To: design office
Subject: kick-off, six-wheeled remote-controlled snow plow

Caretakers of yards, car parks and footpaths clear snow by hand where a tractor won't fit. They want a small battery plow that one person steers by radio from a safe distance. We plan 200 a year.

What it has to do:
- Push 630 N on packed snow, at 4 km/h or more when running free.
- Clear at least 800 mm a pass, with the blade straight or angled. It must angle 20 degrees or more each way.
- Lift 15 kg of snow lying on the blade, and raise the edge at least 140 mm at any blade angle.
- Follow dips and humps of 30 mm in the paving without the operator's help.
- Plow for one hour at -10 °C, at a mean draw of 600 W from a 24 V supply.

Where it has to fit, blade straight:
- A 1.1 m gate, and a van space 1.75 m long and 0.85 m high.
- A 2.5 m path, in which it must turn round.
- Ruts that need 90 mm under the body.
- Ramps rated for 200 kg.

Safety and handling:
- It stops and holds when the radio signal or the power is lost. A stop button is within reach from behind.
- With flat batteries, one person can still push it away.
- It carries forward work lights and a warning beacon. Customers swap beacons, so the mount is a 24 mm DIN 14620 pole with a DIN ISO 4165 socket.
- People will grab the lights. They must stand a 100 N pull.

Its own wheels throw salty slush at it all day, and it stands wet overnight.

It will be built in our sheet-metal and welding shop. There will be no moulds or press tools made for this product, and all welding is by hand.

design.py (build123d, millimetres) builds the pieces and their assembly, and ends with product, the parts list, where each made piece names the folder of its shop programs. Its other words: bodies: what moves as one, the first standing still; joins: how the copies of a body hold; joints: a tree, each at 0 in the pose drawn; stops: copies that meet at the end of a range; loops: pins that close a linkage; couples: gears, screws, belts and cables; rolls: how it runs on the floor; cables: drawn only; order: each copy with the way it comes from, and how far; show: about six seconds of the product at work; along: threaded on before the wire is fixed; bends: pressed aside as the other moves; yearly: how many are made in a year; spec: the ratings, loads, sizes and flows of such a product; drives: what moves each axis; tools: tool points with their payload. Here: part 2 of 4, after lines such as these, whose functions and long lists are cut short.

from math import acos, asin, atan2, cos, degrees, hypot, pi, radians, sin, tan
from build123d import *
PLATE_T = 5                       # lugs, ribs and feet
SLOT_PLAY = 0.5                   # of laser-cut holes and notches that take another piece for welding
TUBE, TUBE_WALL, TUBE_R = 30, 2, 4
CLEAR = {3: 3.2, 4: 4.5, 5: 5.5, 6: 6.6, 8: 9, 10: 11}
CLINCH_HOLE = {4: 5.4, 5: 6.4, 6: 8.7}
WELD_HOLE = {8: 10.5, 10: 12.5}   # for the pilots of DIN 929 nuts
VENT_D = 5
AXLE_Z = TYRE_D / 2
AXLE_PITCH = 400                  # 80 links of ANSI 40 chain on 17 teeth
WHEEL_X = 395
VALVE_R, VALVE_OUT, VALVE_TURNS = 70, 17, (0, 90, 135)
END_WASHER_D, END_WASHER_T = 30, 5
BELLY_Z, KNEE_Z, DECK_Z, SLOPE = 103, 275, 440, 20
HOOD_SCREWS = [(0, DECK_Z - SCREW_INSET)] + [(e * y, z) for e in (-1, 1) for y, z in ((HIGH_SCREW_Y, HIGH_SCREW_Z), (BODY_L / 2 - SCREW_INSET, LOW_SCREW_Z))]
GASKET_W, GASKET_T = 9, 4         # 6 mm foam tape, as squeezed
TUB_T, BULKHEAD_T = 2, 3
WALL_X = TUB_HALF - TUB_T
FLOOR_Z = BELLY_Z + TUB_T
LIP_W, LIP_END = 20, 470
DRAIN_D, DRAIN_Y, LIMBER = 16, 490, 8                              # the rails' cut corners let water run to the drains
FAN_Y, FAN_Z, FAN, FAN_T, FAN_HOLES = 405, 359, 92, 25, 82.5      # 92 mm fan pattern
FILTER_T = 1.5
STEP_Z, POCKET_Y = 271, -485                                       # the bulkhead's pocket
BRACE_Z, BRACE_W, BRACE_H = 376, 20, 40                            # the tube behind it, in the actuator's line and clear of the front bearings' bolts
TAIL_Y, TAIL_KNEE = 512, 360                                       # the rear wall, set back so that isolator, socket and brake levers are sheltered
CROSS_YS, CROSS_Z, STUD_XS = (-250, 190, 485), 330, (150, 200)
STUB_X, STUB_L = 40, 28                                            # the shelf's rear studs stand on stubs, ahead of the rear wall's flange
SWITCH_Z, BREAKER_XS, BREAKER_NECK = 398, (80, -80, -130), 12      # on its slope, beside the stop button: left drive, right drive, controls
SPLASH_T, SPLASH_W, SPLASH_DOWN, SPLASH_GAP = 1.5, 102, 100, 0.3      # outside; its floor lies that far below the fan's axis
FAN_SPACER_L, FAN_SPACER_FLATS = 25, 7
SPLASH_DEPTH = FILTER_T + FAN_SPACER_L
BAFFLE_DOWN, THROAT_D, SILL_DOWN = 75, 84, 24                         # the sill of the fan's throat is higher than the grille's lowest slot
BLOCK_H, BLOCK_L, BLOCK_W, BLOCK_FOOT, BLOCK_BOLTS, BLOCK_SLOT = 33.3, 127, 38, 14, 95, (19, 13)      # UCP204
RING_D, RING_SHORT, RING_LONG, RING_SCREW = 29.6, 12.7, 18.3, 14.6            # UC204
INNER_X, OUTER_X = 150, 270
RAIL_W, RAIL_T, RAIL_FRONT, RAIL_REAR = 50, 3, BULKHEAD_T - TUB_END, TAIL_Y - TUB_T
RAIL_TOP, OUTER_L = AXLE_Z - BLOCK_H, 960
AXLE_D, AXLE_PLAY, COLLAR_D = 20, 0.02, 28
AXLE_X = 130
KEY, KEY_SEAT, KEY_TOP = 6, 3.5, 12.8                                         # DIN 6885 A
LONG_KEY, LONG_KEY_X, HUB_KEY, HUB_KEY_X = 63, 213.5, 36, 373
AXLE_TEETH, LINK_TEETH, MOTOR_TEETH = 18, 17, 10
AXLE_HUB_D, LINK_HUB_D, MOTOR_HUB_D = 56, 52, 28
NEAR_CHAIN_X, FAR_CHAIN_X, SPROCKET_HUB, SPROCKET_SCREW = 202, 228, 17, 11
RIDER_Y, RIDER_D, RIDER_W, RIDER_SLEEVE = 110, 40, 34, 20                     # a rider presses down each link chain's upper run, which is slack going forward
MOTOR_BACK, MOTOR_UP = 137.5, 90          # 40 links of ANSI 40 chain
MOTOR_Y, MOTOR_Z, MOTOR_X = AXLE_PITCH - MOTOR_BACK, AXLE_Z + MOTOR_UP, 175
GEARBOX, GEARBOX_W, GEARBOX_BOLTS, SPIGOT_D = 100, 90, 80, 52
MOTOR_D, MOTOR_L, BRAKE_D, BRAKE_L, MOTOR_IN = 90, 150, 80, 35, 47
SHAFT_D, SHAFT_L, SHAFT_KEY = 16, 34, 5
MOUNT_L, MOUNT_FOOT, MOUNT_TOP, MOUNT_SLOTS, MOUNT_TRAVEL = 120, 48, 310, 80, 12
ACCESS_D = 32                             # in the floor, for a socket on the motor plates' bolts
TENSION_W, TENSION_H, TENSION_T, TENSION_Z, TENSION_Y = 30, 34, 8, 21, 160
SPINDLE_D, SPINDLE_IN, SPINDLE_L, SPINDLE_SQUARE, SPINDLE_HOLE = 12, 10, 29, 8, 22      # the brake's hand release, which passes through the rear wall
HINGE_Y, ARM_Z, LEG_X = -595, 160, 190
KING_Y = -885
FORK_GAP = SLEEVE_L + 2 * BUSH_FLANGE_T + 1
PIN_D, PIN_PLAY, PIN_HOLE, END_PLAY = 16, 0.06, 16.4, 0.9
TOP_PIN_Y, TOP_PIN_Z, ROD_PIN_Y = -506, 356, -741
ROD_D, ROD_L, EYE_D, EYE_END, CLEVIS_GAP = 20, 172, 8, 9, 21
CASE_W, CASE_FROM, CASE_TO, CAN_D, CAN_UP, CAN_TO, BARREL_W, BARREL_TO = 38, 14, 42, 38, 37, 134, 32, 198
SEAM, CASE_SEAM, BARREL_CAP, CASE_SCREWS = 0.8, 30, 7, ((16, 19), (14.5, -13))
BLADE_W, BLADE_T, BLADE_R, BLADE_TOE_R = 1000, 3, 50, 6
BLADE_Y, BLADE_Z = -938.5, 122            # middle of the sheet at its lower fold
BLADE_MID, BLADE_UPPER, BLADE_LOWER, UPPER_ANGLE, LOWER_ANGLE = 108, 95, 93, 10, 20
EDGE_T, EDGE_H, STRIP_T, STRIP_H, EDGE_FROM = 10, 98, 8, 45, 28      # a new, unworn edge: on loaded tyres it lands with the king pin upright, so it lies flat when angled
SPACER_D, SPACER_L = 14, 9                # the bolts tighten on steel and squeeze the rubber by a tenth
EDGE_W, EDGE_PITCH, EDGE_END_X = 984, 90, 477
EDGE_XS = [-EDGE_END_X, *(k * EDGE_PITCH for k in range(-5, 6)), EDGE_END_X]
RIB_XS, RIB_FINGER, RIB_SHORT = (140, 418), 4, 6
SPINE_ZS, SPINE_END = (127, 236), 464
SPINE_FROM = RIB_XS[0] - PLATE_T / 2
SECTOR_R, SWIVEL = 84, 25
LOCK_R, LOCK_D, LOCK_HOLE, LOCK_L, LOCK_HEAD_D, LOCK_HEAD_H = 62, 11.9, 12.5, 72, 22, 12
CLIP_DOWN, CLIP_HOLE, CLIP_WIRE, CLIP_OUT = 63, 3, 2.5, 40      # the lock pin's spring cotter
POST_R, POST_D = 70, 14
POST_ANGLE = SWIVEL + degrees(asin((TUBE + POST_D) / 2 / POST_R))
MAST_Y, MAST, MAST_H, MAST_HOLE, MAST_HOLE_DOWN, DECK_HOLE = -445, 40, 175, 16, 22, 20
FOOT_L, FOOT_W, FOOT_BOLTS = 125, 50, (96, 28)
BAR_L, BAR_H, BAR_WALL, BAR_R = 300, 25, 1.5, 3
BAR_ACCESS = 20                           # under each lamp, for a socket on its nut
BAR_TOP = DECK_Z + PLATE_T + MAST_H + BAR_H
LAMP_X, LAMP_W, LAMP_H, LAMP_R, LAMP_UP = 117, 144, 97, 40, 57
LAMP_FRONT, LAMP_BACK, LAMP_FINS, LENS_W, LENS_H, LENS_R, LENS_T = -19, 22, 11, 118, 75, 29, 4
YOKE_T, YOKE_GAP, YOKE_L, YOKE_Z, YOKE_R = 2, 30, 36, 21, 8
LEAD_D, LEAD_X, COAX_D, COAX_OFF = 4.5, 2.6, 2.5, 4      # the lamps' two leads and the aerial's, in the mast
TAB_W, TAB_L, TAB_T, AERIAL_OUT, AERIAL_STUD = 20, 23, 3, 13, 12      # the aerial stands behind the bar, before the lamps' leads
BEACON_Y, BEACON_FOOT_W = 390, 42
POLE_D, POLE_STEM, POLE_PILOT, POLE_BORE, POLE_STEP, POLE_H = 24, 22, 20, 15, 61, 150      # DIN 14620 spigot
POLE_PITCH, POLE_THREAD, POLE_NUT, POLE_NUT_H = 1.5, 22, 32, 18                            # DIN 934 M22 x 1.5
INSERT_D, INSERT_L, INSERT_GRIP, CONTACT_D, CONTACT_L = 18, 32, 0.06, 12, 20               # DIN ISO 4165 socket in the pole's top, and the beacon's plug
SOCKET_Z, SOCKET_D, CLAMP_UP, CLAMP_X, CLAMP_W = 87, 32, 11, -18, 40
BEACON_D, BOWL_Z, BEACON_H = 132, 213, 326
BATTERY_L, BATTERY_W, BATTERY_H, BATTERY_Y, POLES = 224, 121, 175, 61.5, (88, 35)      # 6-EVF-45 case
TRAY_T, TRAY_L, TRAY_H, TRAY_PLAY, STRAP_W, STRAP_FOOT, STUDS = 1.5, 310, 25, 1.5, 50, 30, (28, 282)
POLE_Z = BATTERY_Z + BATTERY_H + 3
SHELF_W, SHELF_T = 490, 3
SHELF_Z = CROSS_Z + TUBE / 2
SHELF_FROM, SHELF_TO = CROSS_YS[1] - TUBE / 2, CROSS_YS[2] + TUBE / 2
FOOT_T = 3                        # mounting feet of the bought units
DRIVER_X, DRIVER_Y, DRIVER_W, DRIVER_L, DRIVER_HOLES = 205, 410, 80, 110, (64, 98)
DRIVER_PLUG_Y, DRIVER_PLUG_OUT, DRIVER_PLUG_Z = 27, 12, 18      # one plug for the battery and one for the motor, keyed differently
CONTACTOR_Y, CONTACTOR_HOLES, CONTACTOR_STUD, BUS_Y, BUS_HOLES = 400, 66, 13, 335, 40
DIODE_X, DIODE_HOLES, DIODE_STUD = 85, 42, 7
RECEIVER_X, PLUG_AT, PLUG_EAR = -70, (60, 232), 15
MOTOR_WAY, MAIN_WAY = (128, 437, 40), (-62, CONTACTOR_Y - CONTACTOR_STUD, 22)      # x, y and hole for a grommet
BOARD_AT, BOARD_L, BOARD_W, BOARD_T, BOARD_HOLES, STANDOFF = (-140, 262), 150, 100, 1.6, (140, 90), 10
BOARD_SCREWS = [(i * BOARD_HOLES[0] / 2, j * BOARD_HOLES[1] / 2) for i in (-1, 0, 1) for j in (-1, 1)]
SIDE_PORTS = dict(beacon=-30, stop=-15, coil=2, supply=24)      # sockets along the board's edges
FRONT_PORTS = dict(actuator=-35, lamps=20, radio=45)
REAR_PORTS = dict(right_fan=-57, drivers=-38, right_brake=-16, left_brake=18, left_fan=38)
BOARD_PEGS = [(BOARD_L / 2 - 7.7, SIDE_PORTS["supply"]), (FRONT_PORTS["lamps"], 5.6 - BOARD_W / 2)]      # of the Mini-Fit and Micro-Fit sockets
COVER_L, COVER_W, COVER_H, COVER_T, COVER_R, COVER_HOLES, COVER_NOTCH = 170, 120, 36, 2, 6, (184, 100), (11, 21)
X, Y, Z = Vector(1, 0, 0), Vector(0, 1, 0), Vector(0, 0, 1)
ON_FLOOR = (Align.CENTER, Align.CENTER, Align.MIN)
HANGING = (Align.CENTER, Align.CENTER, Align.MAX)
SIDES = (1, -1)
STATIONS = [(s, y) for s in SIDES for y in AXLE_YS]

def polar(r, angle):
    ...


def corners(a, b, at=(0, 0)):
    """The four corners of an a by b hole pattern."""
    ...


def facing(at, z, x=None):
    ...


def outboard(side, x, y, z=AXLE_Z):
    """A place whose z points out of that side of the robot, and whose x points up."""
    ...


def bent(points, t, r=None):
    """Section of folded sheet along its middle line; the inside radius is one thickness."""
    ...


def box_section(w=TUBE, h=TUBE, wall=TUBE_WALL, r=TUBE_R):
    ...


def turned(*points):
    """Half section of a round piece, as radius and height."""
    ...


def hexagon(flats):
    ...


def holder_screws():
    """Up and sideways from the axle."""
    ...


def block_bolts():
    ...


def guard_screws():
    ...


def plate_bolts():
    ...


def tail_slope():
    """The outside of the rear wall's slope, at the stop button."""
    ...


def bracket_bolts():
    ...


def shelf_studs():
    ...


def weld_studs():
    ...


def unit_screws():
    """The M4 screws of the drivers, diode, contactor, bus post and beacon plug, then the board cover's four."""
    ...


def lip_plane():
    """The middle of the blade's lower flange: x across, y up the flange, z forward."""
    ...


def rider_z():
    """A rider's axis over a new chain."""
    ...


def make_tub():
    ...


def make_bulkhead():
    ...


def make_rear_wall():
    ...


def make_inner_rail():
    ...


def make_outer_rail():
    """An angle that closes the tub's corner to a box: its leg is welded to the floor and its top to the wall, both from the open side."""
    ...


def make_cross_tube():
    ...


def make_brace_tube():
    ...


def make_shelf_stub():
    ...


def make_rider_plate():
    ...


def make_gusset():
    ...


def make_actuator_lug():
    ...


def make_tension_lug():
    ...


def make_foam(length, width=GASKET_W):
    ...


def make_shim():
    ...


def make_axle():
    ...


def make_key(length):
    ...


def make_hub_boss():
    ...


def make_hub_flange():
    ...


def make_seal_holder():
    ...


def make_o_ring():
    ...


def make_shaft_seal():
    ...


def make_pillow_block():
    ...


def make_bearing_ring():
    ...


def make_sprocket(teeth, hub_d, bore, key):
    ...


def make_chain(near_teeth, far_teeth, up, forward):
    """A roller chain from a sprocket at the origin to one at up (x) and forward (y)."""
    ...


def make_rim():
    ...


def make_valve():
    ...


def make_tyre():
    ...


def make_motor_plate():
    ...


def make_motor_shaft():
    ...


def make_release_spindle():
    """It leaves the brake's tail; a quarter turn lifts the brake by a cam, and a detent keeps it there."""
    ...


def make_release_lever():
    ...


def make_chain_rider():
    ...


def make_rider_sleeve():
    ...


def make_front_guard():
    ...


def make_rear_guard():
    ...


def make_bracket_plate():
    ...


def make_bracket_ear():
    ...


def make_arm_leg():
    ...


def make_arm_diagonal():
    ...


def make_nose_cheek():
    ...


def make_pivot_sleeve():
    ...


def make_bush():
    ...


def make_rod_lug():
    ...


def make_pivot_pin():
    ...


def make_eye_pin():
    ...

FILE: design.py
def make_spring_cotter():
    """Its straight leg lies on y; the other leg passes round the lock pin and closes behind it."""
    r, waist = (LOCK_D + CLIP_WIRE) / 2 - 0.2, 4.5
    front, back = polar(r, -40), polar(r, 40)
    with BuildPart() as cotter:
        with BuildLine() as wire:
            leg = Line((0, -16), (0, 28))
            eye = JernArc(leg @ 1, leg % 1, 7, -205)
            arch = ThreePointArc(back, (r, 0), front)
            Spline(eye @ 1, (waist, 10), back, tangents=[eye % 1, arch % 0])
            Spline(front, (waist, -8), (r + 1, -16), tangents=[arch % 1, (0.6, -0.8)])
        with BuildSketch(Plane.XZ.offset(16)):
            Circle(CLIP_WIRE / 2)
        sweep(path=wire.wire())
    return cotter.part


def make_actuator_case():
    with BuildSketch() as gear_case:
        with Locations((0, CAN_UP / 2)):
            SlotCenterToCenter(CAN_UP, CASE_W, rotation=90)
    with BuildSketch() as barrel:
        RectangleRounded(BARREL_W, BARREL_W, 9)
    with BuildPart() as case:
        with Locations((0, 0, -EYE_END)):
            Cylinder(ROD_D / 2, EYE_END + CASE_FROM, align=ON_FLOOR)
        with BuildSketch(Plane.XY.offset(CASE_FROM)):
            add(gear_case.sketch)
        extrude(amount=CASE_TO - CASE_FROM)
        fillet(case.edges().filter_by_position(Axis.Z, CASE_FROM, CASE_FROM).filter_by(lambda e: e.length > 0 and abs(e.length - pi * ROD_D) > 0.1), 3)
        with Locations((0, CAN_UP, 0)):
            add(revolve(turned((0, CASE_TO), (CAN_D / 2, CASE_TO), (CAN_D / 2, CAN_TO - 3), (CAN_D / 2 - 3, CAN_TO), (8, CAN_TO), (7, CAN_TO + 3),
                               (0, CAN_TO + 3)), mode=Mode.PRIVATE))
        with BuildSketch(Plane.XY.offset(CASE_TO)):
            add(barrel.sketch)
            with GridLocations(BARREL_W, 10, 2, 2):
                Circle(1.5, mode=Mode.SUBTRACT)      # flutes of the extrusion
        extrude(amount=BARREL_TO - CASE_TO)
        for z, outline in ((CASE_SEAM, gear_case.sketch), (BARREL_TO - BARREL_CAP, barrel.sketch)):
            with BuildSketch(Plane.XY.offset(z)):
                add(outline)
                offset(outline, -SEAM, mode=Mode.SUBTRACT)
            extrude(amount=SEAM, mode=Mode.SUBTRACT)
        with Locations(*[(s * x, y, CASE_SEAM + SEAM) for s in SIDES for x, y in CASE_SCREWS]):
            Cylinder(4, CASE_TO - CASE_SEAM + 2, align=ON_FLOOR)      # the gear case's screw bosses, with their heads
            Cylinder(2.8, CASE_TO - CASE_SEAM + 4, align=ON_FLOOR)
        with Locations((0, 0, BARREL_TO)):
            Hole((ROD_D + 0.1) / 2, BARREL_TO - CASE_TO)
        with Locations(Plane.YZ):
            Hole(EYE_D / 2)
    return case.part


def make_actuator_rod():
    with BuildPart() as rod:
        with Locations((0, 0, EYE_END)):
            Cylinder(ROD_D / 2, ROD_L + EYE_END, align=HANGING)
        chamfer(rod.edges().sort_by(Axis.Z)[-1], 1)
        with Locations(Plane.YZ):
            Hole(EYE_D / 2)
    return rod.part


# ---- Blade
def blade_line(back=0, short=0):
    """The blade's section from its lower edge up, back behind the middle of the sheet."""
    low = Vector(back, -back * tan(radians(LOWER_ANGLE / 2)))
    high = Vector(back, BLADE_MID + back * tan(radians(UPPER_ANGLE / 2)))
    return [low + Vector(*polar(BLADE_LOWER - short, -90 - LOWER_ANGLE)), low, high, high + Vector(*polar(BLADE_UPPER - short, 90 + UPPER_ANGLE))]


def make_blade():
    with BuildPart() as blade:
        extrude(Plane.YZ * bent(blade_line(), BLADE_T), amount=BLADE_W / 2, both=True)
        fillet(blade.edges().filter_by(lambda e: abs(e.length - BLADE_T) < 0.01).group_by(Axis.Z)[-1], BLADE_R)
        fillet(blade.edges().filter_by(lambda e: abs(e.length - BLADE_T) < 0.01).group_by(Axis.Z)[0], BLADE_TOE_R)
        with Locations(*[lip_plane() * Pos(x, -EDGE_FROM - STRIP_H / 2) for x in EDGE_XS]):
            Cylinder(CLEAR[8] / 2, 2 * BLADE_T, mode=Mode.SUBTRACT)
    return blade.part


def make_blade_rib():
    line, back = blade_line(BLADE_T / 2, RIB_SHORT), KING_Y - BLADE_Y
    low, high = SPINE_ZS[0] - BLADE_Z - TUBE / 2, SPINE_ZS[1] - BLADE_Z + TUBE / 2
    with BuildPart() as rib:
        with BuildSketch():
            Polygon(line[0] + Vector(RIB_FINGER, 0), (back, low - RIB_FINGER), (back, high + RIB_FINGER), line[-1] + Vector(RIB_FINGER, 0), *line[::-1], align=None)
            with Locations(*[(back - TUBE / 2, z - BLADE_Z) for z in SPINE_ZS]):
                Rectangle(TUBE, TUBE + SLOT_PLAY, mode=Mode.SUBTRACT)
        extrude(amount=PLATE_T / 2, both=True)
    return rib.part


def make_blade_rail():
    with BuildPart() as tube:
        extrude(Plane.YZ * box_section(), amount=SPINE_END - SPINE_FROM, dir=X)
    return tube.part


def make_blade_upright():
    with BuildPart() as tube:
        extrude(Plane.YZ * box_section(), amount=(SPINE_ZS[1] - SPINE_ZS[0] - TUBE) / 2, both=True)
        with Locations((0, 0, TUBE / 2)):
            Hole(VENT_D / 2, 2 * TUBE_WALL)
    return tube.part


def make_sector_plate():
    front = BLADE_Y + BLADE_T / 2 - KING_Y
    x, y = polar(SECTOR_R, degrees(acos(SECTOR_R / SPINE_FROM)))
    with BuildPart() as sector:
        with BuildSketch():
            with BuildLine():
                Polyline((-x, y), (-SPINE_FROM, 0), (-SPINE_FROM, front), (SPINE_FROM, front), (SPINE_FROM, 0), (x, y))
                ThreePointArc((x, y), (0, SECTOR_R), (-x, y))
            make_face()
            Circle(PIN_HOLE / 2, mode=Mode.SUBTRACT)
            with Locations(*[polar(LOCK_R, 90 + a) for a in (-SWIVEL, 0, SWIVEL)]):
                Circle(LOCK_HOLE / 2, mode=Mode.SUBTRACT)
            with Locations(*[polar(POST_R, 90 + s * POST_ANGLE) for s in SIDES]):
                Circle(CLEAR[8] / 2, mode=Mode.SUBTRACT)
        extrude(amount=PLATE_T, dir=Z)
    return sector.part


def make_stop_post():
    with BuildPart() as post:
        Cylinder(POST_D / 2, FORK_GAP)
        Hole(CLEAR[8] / 2)
    return post.part


def edge_bar(width, height, thickness, hole):
    with BuildPart() as bar:
        with BuildSketch():
            RectangleRounded(width, height, 3, align=(Align.CENTER, Align.MAX))
            with Locations(*[(x, -STRIP_H / 2) for x in EDGE_XS]):
                Circle(hole / 2, mode=Mode.SUBTRACT)
        extrude(amount=thickness)
    return bar.part


def make_rubber_edge():
    return edge_bar(EDGE_W, EDGE_H, EDGE_T, SPACER_D - 0.4)      # its holes grip the spacers


def make_edge_strip():
    return edge_bar(BLADE_W, STRIP_H, STRIP_T, 8)      # tapped M8


# ---- Mast and beacon
def make_mast_foot():
    with BuildPart() as foot:
        with BuildSketch():
            RectangleRounded(FOOT_L, FOOT_W, 8)
            Circle(MAST_HOLE / 2 + 3, mode=Mode.SUBTRACT)
            with Locations(*corners(*FOOT_BOLTS)):
                Circle(CLEAR[6] / 2, mode=Mode.SUBTRACT)
        extrude(amount=PLATE_T)
    return foot.part


def make_mast_post():
    with BuildPart() as post:
        extrude(box_section(MAST, MAST), amount=MAST_H, dir=Z)
        with Locations(facing((0, MAST / 2, MAST_H - MAST_HOLE_DOWN), Y)):
            Hole(MAST_HOLE / 2, 2 * TUBE_WALL)
    return post.part


def make_mast_bar():
    with BuildPart() as bar:
        extrude(Plane.YZ * box_section(MAST, BAR_H, BAR_WALL, BAR_R), amount=BAR_L / 2, both=True)
        with Locations(*[(s * LAMP_X, 0, BAR_H / 2) for s in SIDES]):
            Hole(CLEAR[8] / 2, 2 * BAR_WALL)
        with Locations(*[facing((s * LAMP_X, 0, -BAR_H / 2), -Z) for s in SIDES]):
            Hole(BAR_ACCESS / 2, 2 * BAR_WALL)
    return bar.part


def make_aerial_tab():
    with BuildPart() as tab:
        with BuildSketch() as outline:
            Rectangle(TAB_W, TAB_L, align=(Align.CENTER, Align.MIN))
            fillet(outline.vertices().group_by(Axis.Y)[-1], 8)
            with Locations((0, AERIAL_OUT)):
                Circle(CLEAR[6] / 2, mode=Mode.SUBTRACT)
        extrude(amount=TAB_T)
    return tab.part


def make_lamp_yoke():
    x, root = (YOKE_GAP + YOKE_T) / 2, YOKE_Z / 2
    with BuildPart() as yoke:
        extrude(Plane.XZ * bent([(-x, YOKE_Z + YOKE_R), (-x, YOKE_T / 2), (x, YOKE_T / 2), (x, YOKE_Z + YOKE_R)], YOKE_T), amount=YOKE_L / 2, both=True)
        with BuildSketch(Plane.YZ) as cheek:
            Polygon((-YOKE_L / 2, 0), (YOKE_L / 2, 0), (YOKE_L / 2, root + 4), (YOKE_R, YOKE_Z + YOKE_R), (-YOKE_R, YOKE_Z + YOKE_R), (-YOKE_L / 2, root + 4),
                    align=None)
            fillet(cheek.vertices().group_by(Axis.Y)[-1], 6)
            with Locations((0, YOKE_Z)):
                Circle(CLEAR[6] / 2, mode=Mode.SUBTRACT)
        extrude(amount=YOKE_GAP, both=True, mode=Mode.INTERSECT)
        Hole(CLEAR[8] / 2)
    return yoke.part


def make_lamp_housing():
    face = Plane(origin=(0, LAMP_FRONT, LAMP_UP), x_dir=X, z_dir=Y)
    depth = LAMP_BACK - LAMP_FRONT
    with BuildPart() as lamp:
        with BuildSketch(face):
            RectangleRounded(LAMP_W, LAMP_H, LAMP_R)
        extrude(amount=depth)
        fillet(lamp.edges().group_by(Axis.Y)[-1], 14)
        fillet(lamp.edges().group_by(Axis.Y)[0], 4)
        with BuildSketch(face.offset(depth)):
            with GridLocations(10, 1, LAMP_FINS + 1, 1):
                Rectangle(5, LAMP_H)
        extrude(amount=-10, mode=Mode.SUBTRACT)
        with BuildSketch(face):
            RectangleRounded(LENS_W, LENS_H, LENS_R)
        extrude(amount=LENS_T + 1, mode=Mode.SUBTRACT)
        with BuildSketch(Plane.YZ):
            Circle(YOKE_R)
            Rectangle(2 * YOKE_R, 14, align=(Align.CENTER, Align.MIN))
            Circle(CLEAR[6] / 2, mode=Mode.SUBTRACT)
        extrude(amount=YOKE_GAP / 2, both=True)
    return lamp.part


def make_lamp_lens():
    face = Plane(origin=(0, LAMP_FRONT + 1, LAMP_UP), x_dir=X, z_dir=Y)
    with BuildPart() as lens:
        with BuildSketch(face):
            RectangleRounded(LENS_W, LENS_H, LENS_R)
        extrude(amount=LENS_T)
        with Locations(face):
            with GridLocations(16, 16, 6, 4):
                Cone(6.5, 2.5, LENS_T - 1, align=ON_FLOOR, mode=Mode.SUBTRACT)      # one reflector for each LED
    return lens.part


def make_beacon_foot():
    with BuildPart() as foot:
        with BuildSketch():
            SlotOverall(FOOT_L, BEACON_FOOT_W)
            Circle((POLE_PILOT + SLOT_PLAY) / 2, mode=Mode.SUBTRACT)
            with GridLocations(FOOT_BOLTS[0], 1, 2, 1):
                Circle(CLEAR[6] / 2, mode=Mode.SUBTRACT)
        extrude(amount=PLATE_T)
    return foot.part


def pole_profile():
    pilot, stem, r = POLE_PILOT / 2, POLE_STEM / 2, POLE_D / 2
    return [(pilot, 0.5), (pilot, PLATE_T), (stem, PLATE_T), (stem, POLE_STEP), (r, POLE_STEP), (r, POLE_H - 1), (r - 1, POLE_H)]


def make_beacon_pole():
    bore, seat = POLE_BORE / 2, INSERT_D / 2
    with BuildPart() as pole:
        revolve(turned((bore, 0.5), *pole_profile(), (seat + 0.5, POLE_H), (seat, POLE_H - 0.5), (seat, POLE_H - INSERT_L), (bore, POLE_H - INSERT_L)))
    return pole.part


def make_pole_nut():
    r, corner = POLE_NUT / 2, POLE_NUT / 2 / cos(pi / 6)
    with BuildPart() as nut:
        extrude(hexagon(POLE_NUT), amount=POLE_NUT_H)
        revolve(turned((r - 0.5, POLE_NUT_H), (corner + 1, POLE_NUT_H), (corner + 1, POLE_NUT_H - 2.5)), mode=Mode.SUBTRACT)
        Hole(POLE_STEM / 2)
    return nut.part


def make_pole_socket():
    r, bore = (INSERT_D + INSERT_GRIP) / 2, (CONTACT_D + 0.1) / 2
    with BuildPart() as socket:
        revolve(turned((0, -INSERT_L), (r - 0.5, -INSERT_L), (r, 1 - INSERT_L), (r, 0), (bore + 0.5, 0), (bore, -0.5), (bore, -CONTACT_L), (2, -CONTACT_L),
                       (2, -8), (0, -8)))
    return socket.part


def make_pole_collar():
    with BuildPart() as collar:
        Cylinder(15.5, 11, align=ON_FLOOR)
        fillet(collar.edges().filter_by(GeomType.CIRCLE), 2.5)
        Hole(0.975 * POLE_D / 2)      # stretched on
    return collar.part


def make_pole_bush():
    r = 1.025 * POLE_BORE / 2
    with BuildPart() as bush:
        revolve(turned((2.2, -4), (DECK_HOLE / 2 - 0.3, -4), (DECK_HOLE / 2 - 0.3, 0.5), (r, 0.5), (r, 8), (r - 1, 10), (2.2, 10)))
    return bush.part


def make_beacon_base():
    r, socket = BEACON_D / 2, SOCKET_D / 2
    with BuildPart() as base:
        with BuildSketch(Plane.XZ):
            with BuildLine():
                Polyline((0, POLE_H), (POLE_D / 2, POLE_H), (POLE_D / 2, SOCKET_Z), (socket - 1, SOCKET_Z), (socket, SOCKET_Z + 30))
                ThreePointArc((socket, SOCKET_Z + 30), (socket + 2.5, 133), (socket + 1, 148))
                Polyline(*[(socket + 1 - 1.5 * (k % 2), 148 + 3.5 * k) for k in range(5)])      # ribs of the flexible stem
                RadiusArc((socket + 1, 162), (30, 180), 22)
                Line((30, 180), (46, 183))
                RadiusArc((46, 183), (r - 3, 198), -22)
                Polyline((r - 3, 198), (r, BOWL_Z), (26, BOWL_Z), (22, BOWL_Z + 70), (0, BOWL_Z + 70), (0, POLE_H))      # with the LED tower
            make_face()
        revolve()
        with Locations(facing((CLAMP_X, 0, SOCKET_Z + CLAMP_UP), Y, X)):
            Box(13, 14, CLAMP_W)
        with Locations((0, 0, SOCKET_Z)):
            Cylinder(POLE_D / 2, POLE_H - SOCKET_Z, align=ON_FLOOR, mode=Mode.SUBTRACT)
            Box(SOCKET_D, 2, 28, align=(Align.MAX, Align.CENTER, Align.MIN), mode=Mode.SUBTRACT)
        with Locations((0, 0, POLE_H + 1 - CONTACT_L)):
            Cylinder(CONTACT_D / 2, CONTACT_L, align=ON_FLOOR)      # plug
            Cylinder(2, CONTACT_L - 6, align=ON_FLOOR, mode=Mode.SUBTRACT)
        with Locations(facing((CLAMP_X, 0, SOCKET_Z + CLAMP_UP), Y, X)):
            Cylinder(CLEAR[6] / 2, CLAMP_W, mode=Mode.SUBTRACT)
    return base.part


def make_beacon_lens():
    r, height, wall = BEACON_D / 2, BEACON_H - BOWL_Z, 2.5
    ribs = [(r - 1.5 - 0.11 * z - 0.0016 * z * z + k, z + 14 + 1.5 * k) for z in range(0, 64, 7) for k in (0, 0.8)]
    with BuildPart() as lens:
        with BuildSketch(Plane.XZ):
            with BuildLine():
                Polyline((r - wall, 0), (r, 0), (r, 12), *ribs)
                ThreePointArc(ribs[-1], (41, 98), (24, height - 3))
                RadiusArc((24, height - 3), (0, height), -98)
                Line((0, height), (0, height - wall))
                ThreePointArc((0, height - wall), (31, height - 10), (48, 78))
                RadiusArc((48, 78), (r - wall, 0), 260)
            make_face()
        revolve()
    return lens.part


# ---- Batteries and electrics
def make_battery():
    with BuildPart() as battery:
        Box(BATTERY_L, BATTERY_W, BATTERY_H, align=ON_FLOOR)
        fillet(battery.edges(), 4)
        with Locations(*[(s * POLES[0], POLES[1], BATTERY_H + 3) for s in SIDES]):
            Cylinder(8, 3, align=HANGING)
            Hole(6 / 2, 14)
    return battery.part


def make_battery_tray():
    x = BATTERY_L / 2 + TRAY_PLAY + TRAY_T / 2
    with BuildPart() as tray:
        extrude(Plane.XZ * bent([(-x, TRAY_H), (-x, TRAY_T / 2), (x, TRAY_T / 2), (x, TRAY_H)], TRAY_T), amount=TRAY_L / 2, both=True)
        fillet(tray.edges().filter_by(Axis.X).group_by(Axis.Z)[-1], 6)
        with Locations(*corners(*STUDS)):
            Hole(CLEAR[6] / 2)
    return tray.part


def make_battery_strap():
    y, top = BATTERY_Y + BATTERY_W / 2 + TRAY_PLAY + TRAY_T / 2, BATTERY_H + GASKET_T + TRAY_T / 2
    with BuildPart() as strap:
        extrude(Plane.YZ * bent([(-y - STRAP_FOOT, TRAY_T / 2), (-y, TRAY_T / 2), (-y, top), (y, top), (y, TRAY_T / 2), (y + STRAP_FOOT, TRAY_T / 2)], TRAY_T),
                amount=STRAP_W / 2, both=True)
        with Locations(*corners(*STUDS)):
            Hole(CLEAR[6] / 2)
    return strap.part


def make_cable_lug():
    with BuildPart() as lug:
        with BuildSketch():
            with Locations((0, 4)):
                SlotCenterToCenter(8, 14, rotation=90)
        extrude(amount=2)
        with Locations(facing((0, 10, 5), Y)):
            Cylinder(4.5, 16, align=ON_FLOOR)
        Hole(6.4 / 2)
    return lug.part


def make_main_fuse():
    with BuildPart() as fuse:
        with BuildSketch():
            with Locations((0, 15)):
                RectangleRounded(20, 50, 4)
        extrude(amount=2)
        with Locations((0, 28)):
            Box(20, 20, 22, align=ON_FLOOR)
            Cylinder(4, 34, align=ON_FLOOR)
        Hole(6.4 / 2)
    return fuse.part


def make_shelf():
    with BuildPart() as shelf:
        with BuildSketch():
            with Locations((0, SHELF_FROM)):
                RectangleRounded(SHELF_W, SHELF_TO - SHELF_FROM, 8, align=(Align.CENTER, Align.MIN))
            for x, y, d in (MAIN_WAY, MOTOR_WAY, (-MOTOR_WAY[0], *MOTOR_WAY[1:])):
                with Locations((x, y)):
                    Circle(d / 2, mode=Mode.SUBTRACT)
            with Locations(*shelf_studs()):
                Circle(CLEAR[5] / 2, mode=Mode.SUBTRACT)
            with Locations(*unit_screws()):
                Circle(CLINCH_HOLE[4] / 2, mode=Mode.SUBTRACT)
            with Locations(BOARD_AT), Locations(*BOARD_SCREWS):
                Circle(4.2 / 2, mode=Mode.SUBTRACT)      # for M3 standoffs
        extrude(amount=SHELF_T)
    return shelf.part


def make_control_board():
    with BuildPart() as board:
        with BuildSketch():
            Rectangle(BOARD_L, BOARD_W)
            with Locations(*BOARD_SCREWS):
                Circle(CLEAR[3] / 2, mode=Mode.SUBTRACT)
            with Locations(*BOARD_PEGS):
                Circle(3 / 2, mode=Mode.SUBTRACT)
        extrude(amount=BOARD_T)
    return board.part


def make_board_cover():
    ear = (COVER_HOLES[0] - COVER_L) / 2
    with BuildPart() as cover:
        with BuildSketch():
            RectangleRounded(COVER_L, COVER_W, COVER_R)
        extrude(amount=COVER_H)
        fillet(cover.edges().group_by(Axis.Z)[-1], COVER_R - 2)
        with BuildSketch():
            with GridLocations(1, COVER_HOLES[1], 1, 2):
                SlotCenterToCenter(COVER_HOLES[0], 2 * ear)
        extrude(amount=FOOT_T)
        with BuildSketch():
            RectangleRounded(COVER_L - 2 * COVER_T, COVER_W - 2 * COVER_T, COVER_R - COVER_T)
        extrude(amount=COVER_H - COVER_T, mode=Mode.SUBTRACT)
        with Locations(*corners(*COVER_HOLES)):
            Hole(CLEAR[4] / 2)
        for plane, ports, reach in ((Plane.YZ, SIDE_PORTS, COVER_L), (Plane.XZ, FRONT_PORTS, COVER_W), (Plane.XZ, REAR_PORTS, -COVER_W)):
            with BuildSketch(plane):
                with Locations(*[(at, 0) for at in ports.values()]):
                    RectangleRounded(COVER_NOTCH[0], 2 * COVER_NOTCH[1], 3)
            extrude(amount=reach, mode=Mode.SUBTRACT)
    return cover.part


def make_motor_driver():
    with BuildPart() as driver:
        Box(DRIVER_W, DRIVER_L, FOOT_T, align=ON_FLOOR)
        Box(DRIVER_W, DRIVER_L - 24, 26, align=ON_FLOOR)
        with Locations((8, 0)), GridLocations(1, 10, 1, 9):
            Box(DRIVER_W - 16, 2.5, 42, align=ON_FLOOR)
        with Locations(*[(-DRIVER_W / 2, e * DRIVER_PLUG_Y, DRIVER_PLUG_Z) for e in SIDES]):
            Box(2 * DRIVER_PLUG_OUT, 22, 11)      # keyed plugs, mated
        with Locations(*corners(*DRIVER_HOLES)):
            Hole(CLEAR[4] / 2)
    return driver.part


def footed_unit(holes, size, studs, stud_d, round_body=False):
    """A unit on a two-hole foot that lies along x, with terminal studs along y."""
    with BuildPart() as unit:
        with BuildSketch():
            SlotCenterToCenter(holes, 14)
        extrude(amount=FOOT_T)
        if round_body:
            Cylinder(size[0] / 2, size[2], align=ON_FLOOR)
        else:
            Box(*size, align=ON_FLOOR)
        with Locations(*[(0, y, size[2]) for y in studs]):
            Cylinder(stud_d / 2, 14, align=ON_FLOOR)
            Cylinder(stud_d * 0.85, 4, align=ON_FLOOR)
        with GridLocations(holes, 1, 2, 1):
            Hole(CLEAR[4] / 2)
    return unit.part


def make_contactor():
    return footed_unit(CONTACTOR_HOLES, (50, 50, 40), (-CONTACTOR_STUD, CONTACTOR_STUD), 8, True)


def make_bypass_diode():
    return footed_unit(DIODE_HOLES, (22, 30, 20), (-DIODE_STUD, DIODE_STUD), 5)


def make_breaker():
    """Its neck passes through the wall, with the reset button in it."""
    with BuildPart() as breaker:
        Box(32, 16, 34, align=HANGING)
        Cylinder(BREAKER_NECK / 2, 11, align=ON_FLOOR)
        Cylinder(3, 17, align=ON_FLOOR)
        with GridLocations(16, 1, 2, 1):
            Cylinder(2.5, 44, align=HANGING)
    return breaker.part


def make_breaker_boot():
    r = BREAKER_NECK / 2
    with BuildPart() as boot:
        extrude(hexagon(16), amount=5)
        revolve(turned((0, 0), (r + 1.5, 0), (r + 1.5, 11), (5, 13), (4.5, 17), (0, 17)))
        revolve(turned((0, 0), (r, 0), (r, 10), (3.5, 11), (3.5, 16), (0, 16)), mode=Mode.SUBTRACT)
    return boot.part


def make_bus_post():
    return footed_unit(BUS_HOLES, (24, 24, 16), (0,), 8, True)


def make_receiver():
    with BuildPart() as receiver:
        Box(26, 47, 15, align=ON_FLOOR)
        fillet(receiver.edges().filter_by(Axis.Z), 2)
    return receiver.part


def make_plug():
    with BuildPart() as plug:
        Box(16, 40, 14, align=ON_FLOOR)
        fillet(plug.edges().filter_by(Axis.Y).group_by(Axis.Z)[-1], 4)
        with BuildSketch():
            with Locations((-PLUG_EAR / 2, 0)):
                SlotCenterToCenter(PLUG_EAR, 13)
        extrude(amount=FOOT_T)
        with Locations((-PLUG_EAR, 0)):
            Hole(CLEAR[5] / 2)
    return plug.part


def make_cable_clip():
    with BuildPart() as clip:
        with BuildSketch():
            with Locations((-5, 0)):
                SlotCenterToCenter(10, 12)
        extrude(amount=FOOT_T)
        with Locations(facing((-12, 0, 5), Y)):
            Cylinder(5, 12)
            Hole(2.8)
        Hole(CLEAR[5] / 2)
    return clip.part


def make_grommet(hole, t):
    r = hole / 2
    with BuildPart() as grommet:
        revolve(turned((r - 2, -1.5), (r + 1, -1.5), (r + 2, 0), (r, 0), (r, t), (r + 2, t), (r + 2, t + 1.5), (r - 2, t + 1.5)))
    return grommet.part


def make_closed_grommet(hole, t, *leads):
    with BuildPart() as grommet:
        add(make_grommet(hole, t))
        Cylinder(hole / 2 - 1, 1, align=ON_FLOOR)
        for x, y, d in leads:
            with Locations((x, y)):
                Hole(d / 2)
    return grommet.part

def make_fan_filter():
    with BuildPart() as screen:
        with BuildSketch():
            RectangleRounded(FAN, FAN, 5)
            with Locations(*corners(FAN_HOLES, FAN_HOLES)):
                Circle(CLEAR[4] / 2, mode=Mode.SUBTRACT)
        extrude(amount=FILTER_T)
        with Locations((0, 0, 0.5)):
            Cylinder(FAN / 2 - 3, FILTER_T, align=ON_FLOOR, mode=Mode.SUBTRACT)
    return screen.part


def make_fan():
    with BuildPart() as fan:
        with BuildSketch():
            RectangleRounded(FAN, FAN, 5)
            Circle(FAN / 2 - 2, mode=Mode.SUBTRACT)
            with Locations(*corners(FAN_HOLES, FAN_HOLES)):
                Circle(CLEAR[4] / 2, mode=Mode.SUBTRACT)
        extrude(amount=FAN_T)
        Cylinder(17, FAN_T - 1, align=ON_FLOOR)
        for angle in (45, -45):
            Box(FAN, 4, 3, rotation=(0, 0, angle), align=ON_FLOOR)
        with Locations((0, 0, 14)), PolarLocations(28, 7):
            Box(27, 20, 1.5, rotation=(40, 0, 0))
    return fan.part


def splash_outline(out=0):
    """The outside of a splash box's walls, grown by out; x points up from the fan's axis."""
    with BuildSketch() as outline:
        with Locations((-SPLASH_DOWN - out, 0)):
            Rectangle(SPLASH_DOWN + SPLASH_W / 2 + 2 * out, SPLASH_W + 2 * out, align=(Align.MIN, Align.CENTER))
    return outline.sketch


def splash_flange():
    with BuildSketch() as frame:
        add(splash_outline(SPLASH_T + GASKET_W))
        fillet(frame.vertices(), 3)
        add(splash_outline(SPLASH_T), mode=Mode.SUBTRACT)
    return frame.sketch


def splash_folds(across, along):
    """The back of a splash box with two facing walls and their flanges, relieved at both ends; across and along are the box's outside on x and y."""
    t, foot, back = SPLASH_T, GASKET_T + SPLASH_T / 2, SPLASH_DEPTH + SPLASH_T / 2
    low, high, short, relief = across[0] + t / 2, across[1] - t / 2, t + SPLASH_GAP, 2.5 * t
    line = [(low - GASKET_W, foot), (low, foot), (low, back), (high, back), (high, foot), (high + GASKET_W, foot)]
    with BuildPart() as folds:
        extrude(Plane.XZ.offset(-along[0] - short) * bent(line, t), amount=along[1] - along[0] - 2 * short, dir=Y)
        with Locations(*[(0, y, SPLASH_DEPTH + t) for y in along]):
            Box(3 * SPLASH_DOWN, 2 * relief, 2 * relief, mode=Mode.SUBTRACT)
    return folds.part


def make_splash_box():
    """A flanged tray; z leaves the tub's wall. Its four corners are welded tight and dressed flat under the gasket; they are drawn open"""
    half, seam = SPLASH_W / 2, SPLASH_T - SPLASH_GAP / 2
    with BuildPart() as box:
        add(splash_folds((-SPLASH_DOWN, half), (-half, half)))
        add(splash_folds((-half, half), (-half, SPLASH_DOWN)), rotation=(0, 0, 90))
        with BuildSketch(Plane.XY.offset(GASKET_T)):
            add(splash_flange())
            with Locations((half + seam, 0), (-SPLASH_DOWN - seam, 0)):
                Rectangle(SPLASH_GAP, 2 * SPLASH_W, mode=Mode.SUBTRACT)
        extrude(amount=SPLASH_T)
        with BuildSketch(Plane.XY.offset(SPLASH_DEPTH)):
            Circle(THROAT_D / 2)
            with Locations((-SILL_DOWN, 0)):
                Rectangle(THROAT_D, THROAT_D, align=(Align.MAX, Align.CENTER), mode=Mode.SUBTRACT)
            with Locations(*corners(FAN_HOLES, FAN_HOLES)):
                Circle(CLEAR[4] / 2)
        extrude(amount=SPLASH_T, mode=Mode.SUBTRACT)
    return box.part


def make_baffle():
    """It hangs from the box's roof; its hexagon holes keep the spacers from turning."""
    inside = SPLASH_W - 2 * SPLASH_T
    with BuildPart() as baffle:
        with BuildSketch():
            with Locations((-BAFFLE_DOWN, 0)):
                Rectangle(BAFFLE_DOWN + inside / 2, inside - SLOT_PLAY, align=(Align.MIN, Align.CENTER))
            with Locations(*corners(FAN_HOLES, FAN_HOLES)):
                add(hexagon(FAN_SPACER_FLATS + SLOT_PLAY), mode=Mode.SUBTRACT)
        extrude(amount=SPLASH_T / 2, both=True)
    return baffle.part


def make_splash_gasket():
    with BuildPart() as tape:
        extrude(splash_flange(), amount=GASKET_T)
    return tape.part


def make_fan_spacer():
    with BuildPart() as spacer:
        extrude(hexagon(FAN_SPACER_FLATS), amount=FAN_SPACER_L)
        chamfer(spacer.edges().filter_by(Plane.XY), 0.5)
        Hole(4 / 2)
    return spacer.part


def make_stop_button():
    with BuildPart() as button:
        revolve(turned((0, -45), (10, -45), (10, -14), (11, -14), (11, 0), (15, 0), (15, 10), (10, 10), (10, 20), (20, 20), (20, 27), (14, 32), (0, 33)))
    return button.part


def make_isolator():
    with BuildPart() as isolator:
        Cylinder(26, 35, align=HANGING)
        Cylinder(11, 20, align=ON_FLOOR)
        Box(20, 6, 38, align=ON_FLOOR)      # key
        with GridLocations(28, 1, 2, 1):
            Cylinder(4, 52, align=HANGING)
    return isolator.part


def make_panel_socket(*front):
    """A 22 mm socket; front is the outline of its cap or plug."""
    with BuildPart() as socket:
        revolve(turned((0, -32), (10, -32), (10, -14), (11, -14), (11, 0), (16, 0), (16, 3), (14, 3), *front))
    return socket.part


def make_aerial():
    with BuildPart() as aerial:
        revolve(turned((0, -AERIAL_STUD), (3, -AERIAL_STUD), (3, 0), (5, 0), (5, 6), (3.5, 8), (3, 46), (2, 48), (0, 48)))
    return aerial.part


# ---- Standard fasteners
FLATS = {4: 7, 5: 8, 6: 10, 8: 13, 10: 16, 22: 28}
PITCH = {3: 0.5, 4: 0.7, 5: 0.8, 6: 1, 8: 1.25, 10: 1.5}


def make_hex_bolt(d, length, flange=0):
    with BuildPart() as bolt:
        Cylinder(d / 2, length, align=HANGING)
        extrude(hexagon(FLATS[d]), amount=d if flange else 0.66 * d)
        if flange:
            revolve(turned((0, 0), (flange / 2, 0), (flange / 2, 1.2), (FLATS[d] / 2 - 0.5, 2.6), (0, 2.6)))
    return bolt.part


def make_socket_screw(d, length, head_d, head_h, flange=0, domed=True):
    crown = 0.55 * head_d if domed else head_d - 0.6
    with BuildPart() as screw:
        Cylinder(d / 2, length, align=HANGING)
        revolve(turned((0, 0), (head_d / 2, 0), (head_d / 2, head_h * (0.25 if domed else 0.9)),
                       ((head_d + crown) / 4 + 0.3 * domed, head_h * (0.75 if domed else 0.95)), (crown / 2, head_h), (0, head_h)))
        if flange:
            Cylinder(flange / 2, 1.2, align=ON_FLOOR)
        extrude(Plane.XY.offset(head_h) * hexagon(0.62 * d), amount=-0.55 * head_h, mode=Mode.SUBTRACT)
    return screw.part


def make_set_screw(length):
    with BuildPart() as screw:
        revolve(turned((0, -length), (2.4, -length), (3, 0.6 - length), (3, 0), (0, 0)))
        extrude(hexagon(3), amount=-2, mode=Mode.SUBTRACT)
    return screw.part


def make_weld_nut(d, flats, height):
    with BuildPart() as nut:
        extrude(hexagon(flats), amount=height)
        Cylinder((WELD_HOLE[d] - 0.05) / 2, 1, align=HANGING)
        Hole(d / 2)
    return nut.part


def make_nut(d, height, collar=0):
    with BuildPart() as nut:
        extrude(hexagon(FLATS[d]), amount=height)
        if collar:
            Cylinder(0.45 * FLATS[d], height + collar, align=ON_FLOOR)
        Hole(d / 2)
    return nut.part


def make_flange_nut(d, flange):
    with BuildPart() as nut:
        extrude(hexagon(FLATS[d]), amount=d)
        revolve(turned((0, 0), (flange / 2, 0), (flange / 2, 1.5), (FLATS[d] / 2 - 0.5, 3), (0, 3)))
        Hole(d / 2)
    return nut.part


def make_wing_nut():
    with BuildPart() as nut:
        Cone(6, 4.8, 7.8, align=ON_FLOOR)
        with BuildSketch(Plane.XZ):
            Polygon((4, 2.8), (11.5, 7.5), (15, 13.8), (10, 15.6), (4, 7.8), align=None)
            mirror(about=Plane.YZ)
        extrude(amount=1.2, both=True)
        Hole(6 / 2)
    return nut.part


def make_clinch_nut(d, body_d, height, shank):
    with BuildPart() as nut:
        Cylinder(body_d / 2, height, align=ON_FLOOR)
        Cylinder(CLINCH_HOLE[d] / 2, shank, align=HANGING)
        Hole(d / 2)
    return nut.part


def make_ring(outside, bore, height):
    """Washers, spacers, standoffs and, without a bore, studs."""
    with BuildPart() as ring:
        Cylinder(outside / 2, height, align=ON_FLOOR)
        if bore:
            Hole(bore / 2)
    return ring.part


def make_e_clip(groove_d, outside, t):
    with BuildPart() as clip:
        with BuildSketch():
            Circle(outside / 2)
            Circle(groove_d / 2, mode=Mode.SUBTRACT)
            Rectangle(outside, 0.85 * groove_d, align=(Align.MIN, Align.CENTER), mode=Mode.SUBTRACT)
        extrude(amount=t)
    return clip.part


# ---- Places
ROD_WAY = Vector(0, ROD_PIN_Y - TOP_PIN_Y, ARM_Z - TOP_PIN_Z).normalized()
ACTUATOR = facing((0, TOP_PIN_Y, TOP_PIN_Z), ROD_WAY, X)
BLADE = Pos(0, BLADE_Y, BLADE_Z)
LIP = BLADE * lip_plane().location * Pos(0, -EDGE_FROM)
SECTOR_TOP = ARM_Z + FORK_GAP / 2 + PLATE_T
SPINE_Y = KING_Y - TUBE / 2
POSTS = [(x, KING_Y + y) for x, y in (polar(POST_R, 90 - s * POST_ANGLE) for s in SIDES)]
PIVOTS = [outboard(s, LEG_X, HINGE_Y, ARM_Z) for s in SIDES] + [facing((0, KING_Y, ARM_Z), Z, -Y)]
EYES = [outboard(1, 0, TOP_PIN_Y, TOP_PIN_Z), outboard(1, 0, ROD_PIN_Y, ARM_Z)]
BEARINGS = [place for s, y in STATIONS for place in (facing((s * OUTER_X, y, AXLE_Z), -s * X, Z), outboard(s, INNER_X, y))]
LINK_WHEELS = [place for s in SIDES for place in (facing((s * NEAR_CHAIN_X, -AXLE_PITCH, AXLE_Z), -s * X, Z), facing((s * NEAR_CHAIN_X, 0, AXLE_Z), -s * X, Z),
                                                  outboard(s, FAR_CHAIN_X, 0), outboard(s, FAR_CHAIN_X, AXLE_PITCH))]
DRIVE_WHEELS = [facing((s * NEAR_CHAIN_X, AXLE_PITCH, AXLE_Z), -s * X, Z) for s in SIDES]
MOTOR_WHEELS = [facing((s * NEAR_CHAIN_X, MOTOR_Y, MOTOR_Z), -s * X, Z) for s in SIDES]
RIMS = [outboard(s, WHEEL_X, y) * Rot(0, 0, turn) for (s, y), turn in zip(STATIONS, 2 * VALVE_TURNS)]
LAMPS = [Pos(s * LAMP_X, MAST_Y, BAR_TOP + YOKE_Z) for s in SIDES]
BEACON = Pos(0, BEACON_Y, DECK_Z)
TERMINALS = [Location((s * POLES[0], e * (BATTERY_Y + POLES[1]), POLE_Z), turn) for s, e, turn in ((-1, -1, 0), (1, -1, 0), (1, 1, 180), (-1, 1, 0))]
# Front chains, then rear: the side, the middle of the rider's plate, the way from it to the rider, and y
RIDERS = [(s, x, way, y) for x, way, y in ((INNER_X + (RAIL_W + PLATE_T) / 2, 1, -RIDER_Y), (OUTER_X - (RAIL_W + PLATE_T) / 2, -1, RIDER_Y)) for s in SIDES]
RIDER_AXES = [outboard(s, x + way * (PLATE_T + RIDER_W) / 2, y, rider_z()) for s, x, way, y in RIDERS]
RIDER_GRIPS = [outboard(s, x + way * RIDER_W / 2, y, rider_z()) for s, x, way, y in RIDERS]
BRAKE_TAILS = [facing((s * (MOTOR_X - MOTOR_IN), MOTOR_Y + GEARBOX / 2 + MOTOR_L + BRAKE_L, MOTOR_Z), Y, -Z) for s in SIDES]
GRILLES = [facing((s * WALL_X, FAN_Y, FAN_Z), -s * X, Z) for s in SIDES]
FAN_POSTS = [place * Pos(p) for place in GRILLES for p in corners(FAN_HOLES, FAN_HOLES)]
SWITCHES = tail_slope().location
AERIAL = Pos(0, MAST_Y + MAST / 2 + AERIAL_OUT, BAR_TOP - BAR_R)
RIDER_GRIP = RIDER_W + PLATE_T
LAMP_PLUG_X, CLIP_X = PLUG_EAR - STUD_XS[0], -STUD_XS[1]


def on_rear_wall(at, inside=False):
    return facing((at[0], TAIL_Y - TUB_T * inside, at[1]), -Y if inside else Y, X)


if __name__ == "__main__":
    inner_rail, outer_rail, cross_tube, actuator_lug, tension_lug = make_inner_rail(), make_outer_rail(), make_cross_tube(), make_actuator_lug(), make_tension_lug()
    axle, long_key, hub_key, hub_boss, hub_flange = make_axle(), make_key(LONG_KEY), make_key(HUB_KEY), make_hub_boss(), make_hub_flange()
    holder, seal, block, bearing_ring = make_seal_holder(), make_shaft_seal(), make_pillow_block(), make_bearing_ring()
    link_sprocket, drive_sprocket = make_sprocket(LINK_TEETH, LINK_HUB_D, AXLE_D, KEY), make_sprocket(AXLE_TEETH, AXLE_HUB_D, AXLE_D, KEY)
    motor_sprocket, spindle, lever = make_sprocket(MOTOR_TEETH, MOTOR_HUB_D, SHAFT_D, SHAFT_KEY), make_release_spindle(), make_release_lever()
    link_chain, drive_chain = make_chain(LINK_TEETH, LINK_TEETH, 0, AXLE_PITCH), make_chain(AXLE_TEETH, MOTOR_TEETH, MOTOR_UP, MOTOR_BACK)
    rider_plate, rider, rider_sleeve, stub, cheek = make_rider_plate(), make_chain_rider(), make_rider_sleeve(), make_shelf_stub(), make_nose_cheek()
    rim, tyre, valve, motor_plate, motor_shaft, gasket = make_rim(), make_tyre(), make_valve(), make_motor_plate(), make_motor_shaft(), make_foam(2 * LIP_END)
    bracket_plate, ear, leg, diagonal, sleeve, bush = make_bracket_plate(), make_bracket_ear(), make_arm_leg(), make_arm_diagonal(), make_pivot_sleeve(), make_bush()
    rod_lug, pivot_pin, eye_pin, post = make_rod_lug(), make_pivot_pin(), make_eye_pin(), make_stop_post()
    rib, blade_rail, upright, sector = make_blade_rib(), make_blade_rail(), make_blade_upright(), make_sector_plate()
    yoke, lamp, lens, battery, cable_lug, fan = make_lamp_yoke(), make_lamp_housing(), make_lamp_lens(), make_battery(), make_cable_lug(), make_fan()
    driver, breaker, boot, plug = make_motor_driver(), make_breaker(), make_breaker_boot(), make_plug()
    front_guard, rear_guard, fan_filter, shim = make_front_guard(), make_rear_guard(), make_fan_filter(), make_shim()
    splash_box, baffle, splash_gasket, fan_spacer = make_splash_box(), make_baffle(), make_splash_gasket(), make_fan_spacer()
    large_grommet, drain, floor_grommet = make_grommet(MOTOR_WAY[2], SHELF_T), make_closed_grommet(DRAIN_D, TUB_T), make_closed_grommet(ACCESS_D, TUB_T)
    mast_leads = [(LEAD_X, 0, LEAD_D), (-LEAD_X, 0, LEAD_D), (0, -COAX_OFF, COAX_D)]
    spindle_grommet = make_closed_grommet(SPINDLE_HOLE, TUB_T, (0, 0, SPINDLE_D))
    rider_bolt, rider_nut, lever_screw = make_hex_bolt(10, 55, 21.8), make_flange_nut(10, 21.8), make_socket_screw(5, 8, 9.5, 2.75, 11.8)
    block_bolt, bracket_bolt = make_hex_bolt(10, 25, 21.8), make_hex_bolt(10, 20, 21.8)
    short_bolt, plate_bolt, flange_bolt = make_hex_bolt(8, 12, 17.9), make_hex_bolt(8, 16, 17.9), make_hex_bolt(8, 20, 17.9)
    tension_bolt, post_bolt, tilt_bolt, pole_bolt = make_hex_bolt(8, 55), make_hex_bolt(8, 70), make_hex_bolt(6, 45), make_hex_bolt(6, 12)
    yoke_screw, foot_screw = make_socket_screw(8, 16, 14, 4.4), make_socket_screw(6, 16, 10.5, 3.3)
    m5_screw, fan_screw, board_screw = make_socket_screw(5, 8, 9.5, 2.75), make_socket_screw(4, 35, 7.6, 2.2), make_socket_screw(3, 6, 5.7, 1.65)
    holder_screw, unit_screw = make_socket_screw(5, 16, 9.5, 2.75, 11.8), make_socket_screw(4, 8, 7, 4, domed=False)
    short_set_screw, long_set_screw, end_washer = make_set_screw(5), make_set_screw(10), make_ring(END_WASHER_D, 8.4, END_WASHER_T)
    m10_weld_nut, m8_weld_nut = make_weld_nut(10, 17, 8), make_weld_nut(8, 14, 6.5)
    m8_nut, m6_nut, grille_screw = make_nut(8, 6.8, 2.4), make_nut(6, 5.2, 1.8), make_socket_screw(4, 12, 7.6, 2.2)
    m4_clinch, m5_clinch, m6_clinch = make_clinch_nut(4, 7.9, 2, 0.9), make_clinch_nut(5, 8.7, 2, 0.9), make_clinch_nut(6, 11, 4, 0.9)
    panel_nut, o_ring, spacer, end_gasket = make_nut(22, 5), make_o_ring(), make_ring(SPACER_D, CLEAR[8], SPACER_L), make_foam(2 * WALL_X)
    m5_nut, weld_stud, gusset = make_nut(5, 4.7, 1.5), make_ring(5, 0, 12), make_gusset()
    stud, standoff, large_clip, small_clip = make_ring(6, 0, 16), make_ring(4.2, 3, STANDOFF), make_e_clip(12, 23, 1.3), make_e_clip(6, 12, 0.7)
    assembly = Compound(children=[
        Location() * make_tub(),  # Tub-1
        Location() * make_bulkhead(),  # Bulkhead-1
        Location() * make_rear_wall(),  # Rear wall-1
        *[Pos(s * INNER_X, 0, RAIL_TOP) * inner_rail for s in SIDES],  # Inner rail
        *[facing((s * OUTER_X, 0, RAIL_TOP), Z, s * X) * outer_rail for s in SIDES],  # Outer rail
        *[facing((s * x, y, FLOOR_Z), X, Y) * rider_plate for s, x, _, y in RIDERS],  # Rider plate
        *[Pos(0, y, CROSS_Z) * cross_tube for y in CROSS_YS],  # Cross tube
        *[facing((s * STUB_X, CROSS_YS[2] - TUBE / 2, CROSS_Z), Z, -Y) * stub for s in SIDES],  # Shelf stub
        Pos(0, POCKET_Y + BULKHEAD_T + BRACE_W / 2, BRACE_Z) * make_brace_tube(),  # Brace tube-1
        *[facing((s * (CLEVIS_GAP + PLATE_T) / 2, TOP_PIN_Y, TOP_PIN_Z), X, Y) * actuator_lug for s in SIDES],  # Actuator lug
        *[facing((s * INNER_X, y, RAIL_TOP), -Y, X) * tension_lug for y in (TENSION_Y + TENSION_T, MOTOR_Y - MOUNT_L / 2) for s in SIDES],  # Tension lug
        *[facing((s * x, y, RAIL_TOP - RAIL_T), -Z, Y) * m10_weld_nut for x in (INNER_X, OUTER_X) for s in SIDES for y in block_bolts()],  # M10 weld nut
        *[facing((x, RAIL_FRONT, z), Y, X) * m10_weld_nut for x, z in bracket_bolts()],  # M10 weld nut
        *[Pos(x, y, RAIL_TOP + PLATE_T) * m8_weld_nut for x, y in plate_bolts()],  # M8 weld nut
        *[facing((s * WALL_X, y, z), -s * X, Z) * m8_weld_nut for s in SIDES for y, z in HOOD_SCREWS],  # M8 weld nut
        *[facing((s * WALL_X, y, AXLE_Z), -s * X, Z) * Pos(p) * m5_clinch for s, y in STATIONS for p in holder_screws()],  # M5 clinch nut
        *[facing((s * OUTER_X, y, RAIL_TOP - RAIL_T), -Z) * m5_clinch for s in SIDES for y in guard_screws()],  # M5 clinch nut
        *[facing((s * LEG_X, RAIL_FRONT, FLOOR_Z), X, Y) * gusset for s in SIDES],  # Gusset
        *[Pos(x, y, SHELF_Z) * weld_stud for x, y in weld_studs()],  # Weld stud
        *[Pos(x, y, BELLY_Z) * stud for x, y in corners(*STUDS)],  # Battery stud
        *[Pos(0, e * DRAIN_Y, BELLY_Z) * drain for e in SIDES],  # Drain grommet
        *[Pos(x, y, BELLY_Z) * floor_grommet for x, y in plate_bolts()],  # Floor grommet
        *[outboard(s, AXLE_X, y) * axle for s, y in STATIONS],  # Axle
        *[place * block for place in BEARINGS],  # Pillow block
        *[place * bearing_ring for place in BEARINGS],  # Bearing ring
        *[place * facing((AXLE_D / 2 + 5, 0, RING_SCREW), X) * short_set_screw for place in BEARINGS],  # Short set screw
        *[place * facing((0, SHAFT_D / 2 + 5, SPROCKET_SCREW), Y) * short_set_screw for place in MOTOR_WHEELS],  # Short set screw
        *[Pos(s * x, y, RAIL_TOP + BLOCK_FOOT) * block_bolt for x in (INNER_X, OUTER_X) for s in SIDES for y in block_bolts()],  # Block bolt
        *[outboard(s, LONG_KEY_X, y) * long_key for s, y in STATIONS],  # Sprocket key
        *[place * link_sprocket for place in LINK_WHEELS],  # Link sprocket
        *[place * drive_sprocket for place in DRIVE_WHEELS],  # Drive sprocket
        *[place * facing((0, AXLE_D / 2 + 10, SPROCKET_SCREW), Y) * long_set_screw for place in LINK_WHEELS + DRIVE_WHEELS],  # Long set screw
        *[outboard(1, s * x, y) * link_chain for s in SIDES for x, y in ((NEAR_CHAIN_X, 0), (FAR_CHAIN_X, AXLE_PITCH))],  # Link chain
        *[outboard(1, s * NEAR_CHAIN_X, AXLE_PITCH) * drive_chain for s in SIDES],  # Drive chain
        *[place * rider for place in RIDER_AXES],  # Chain rider
        *[place * rider_sleeve for place in RIDER_AXES],  # Rider sleeve
        *[place * facing((0, 0, -RIDER_GRIP / 2), -Z) * rider_bolt for place in RIDER_GRIPS],  # Rider bolt
        *[place * Pos(0, 0, RIDER_GRIP / 2) * rider_nut for place in RIDER_GRIPS],  # Rider nut
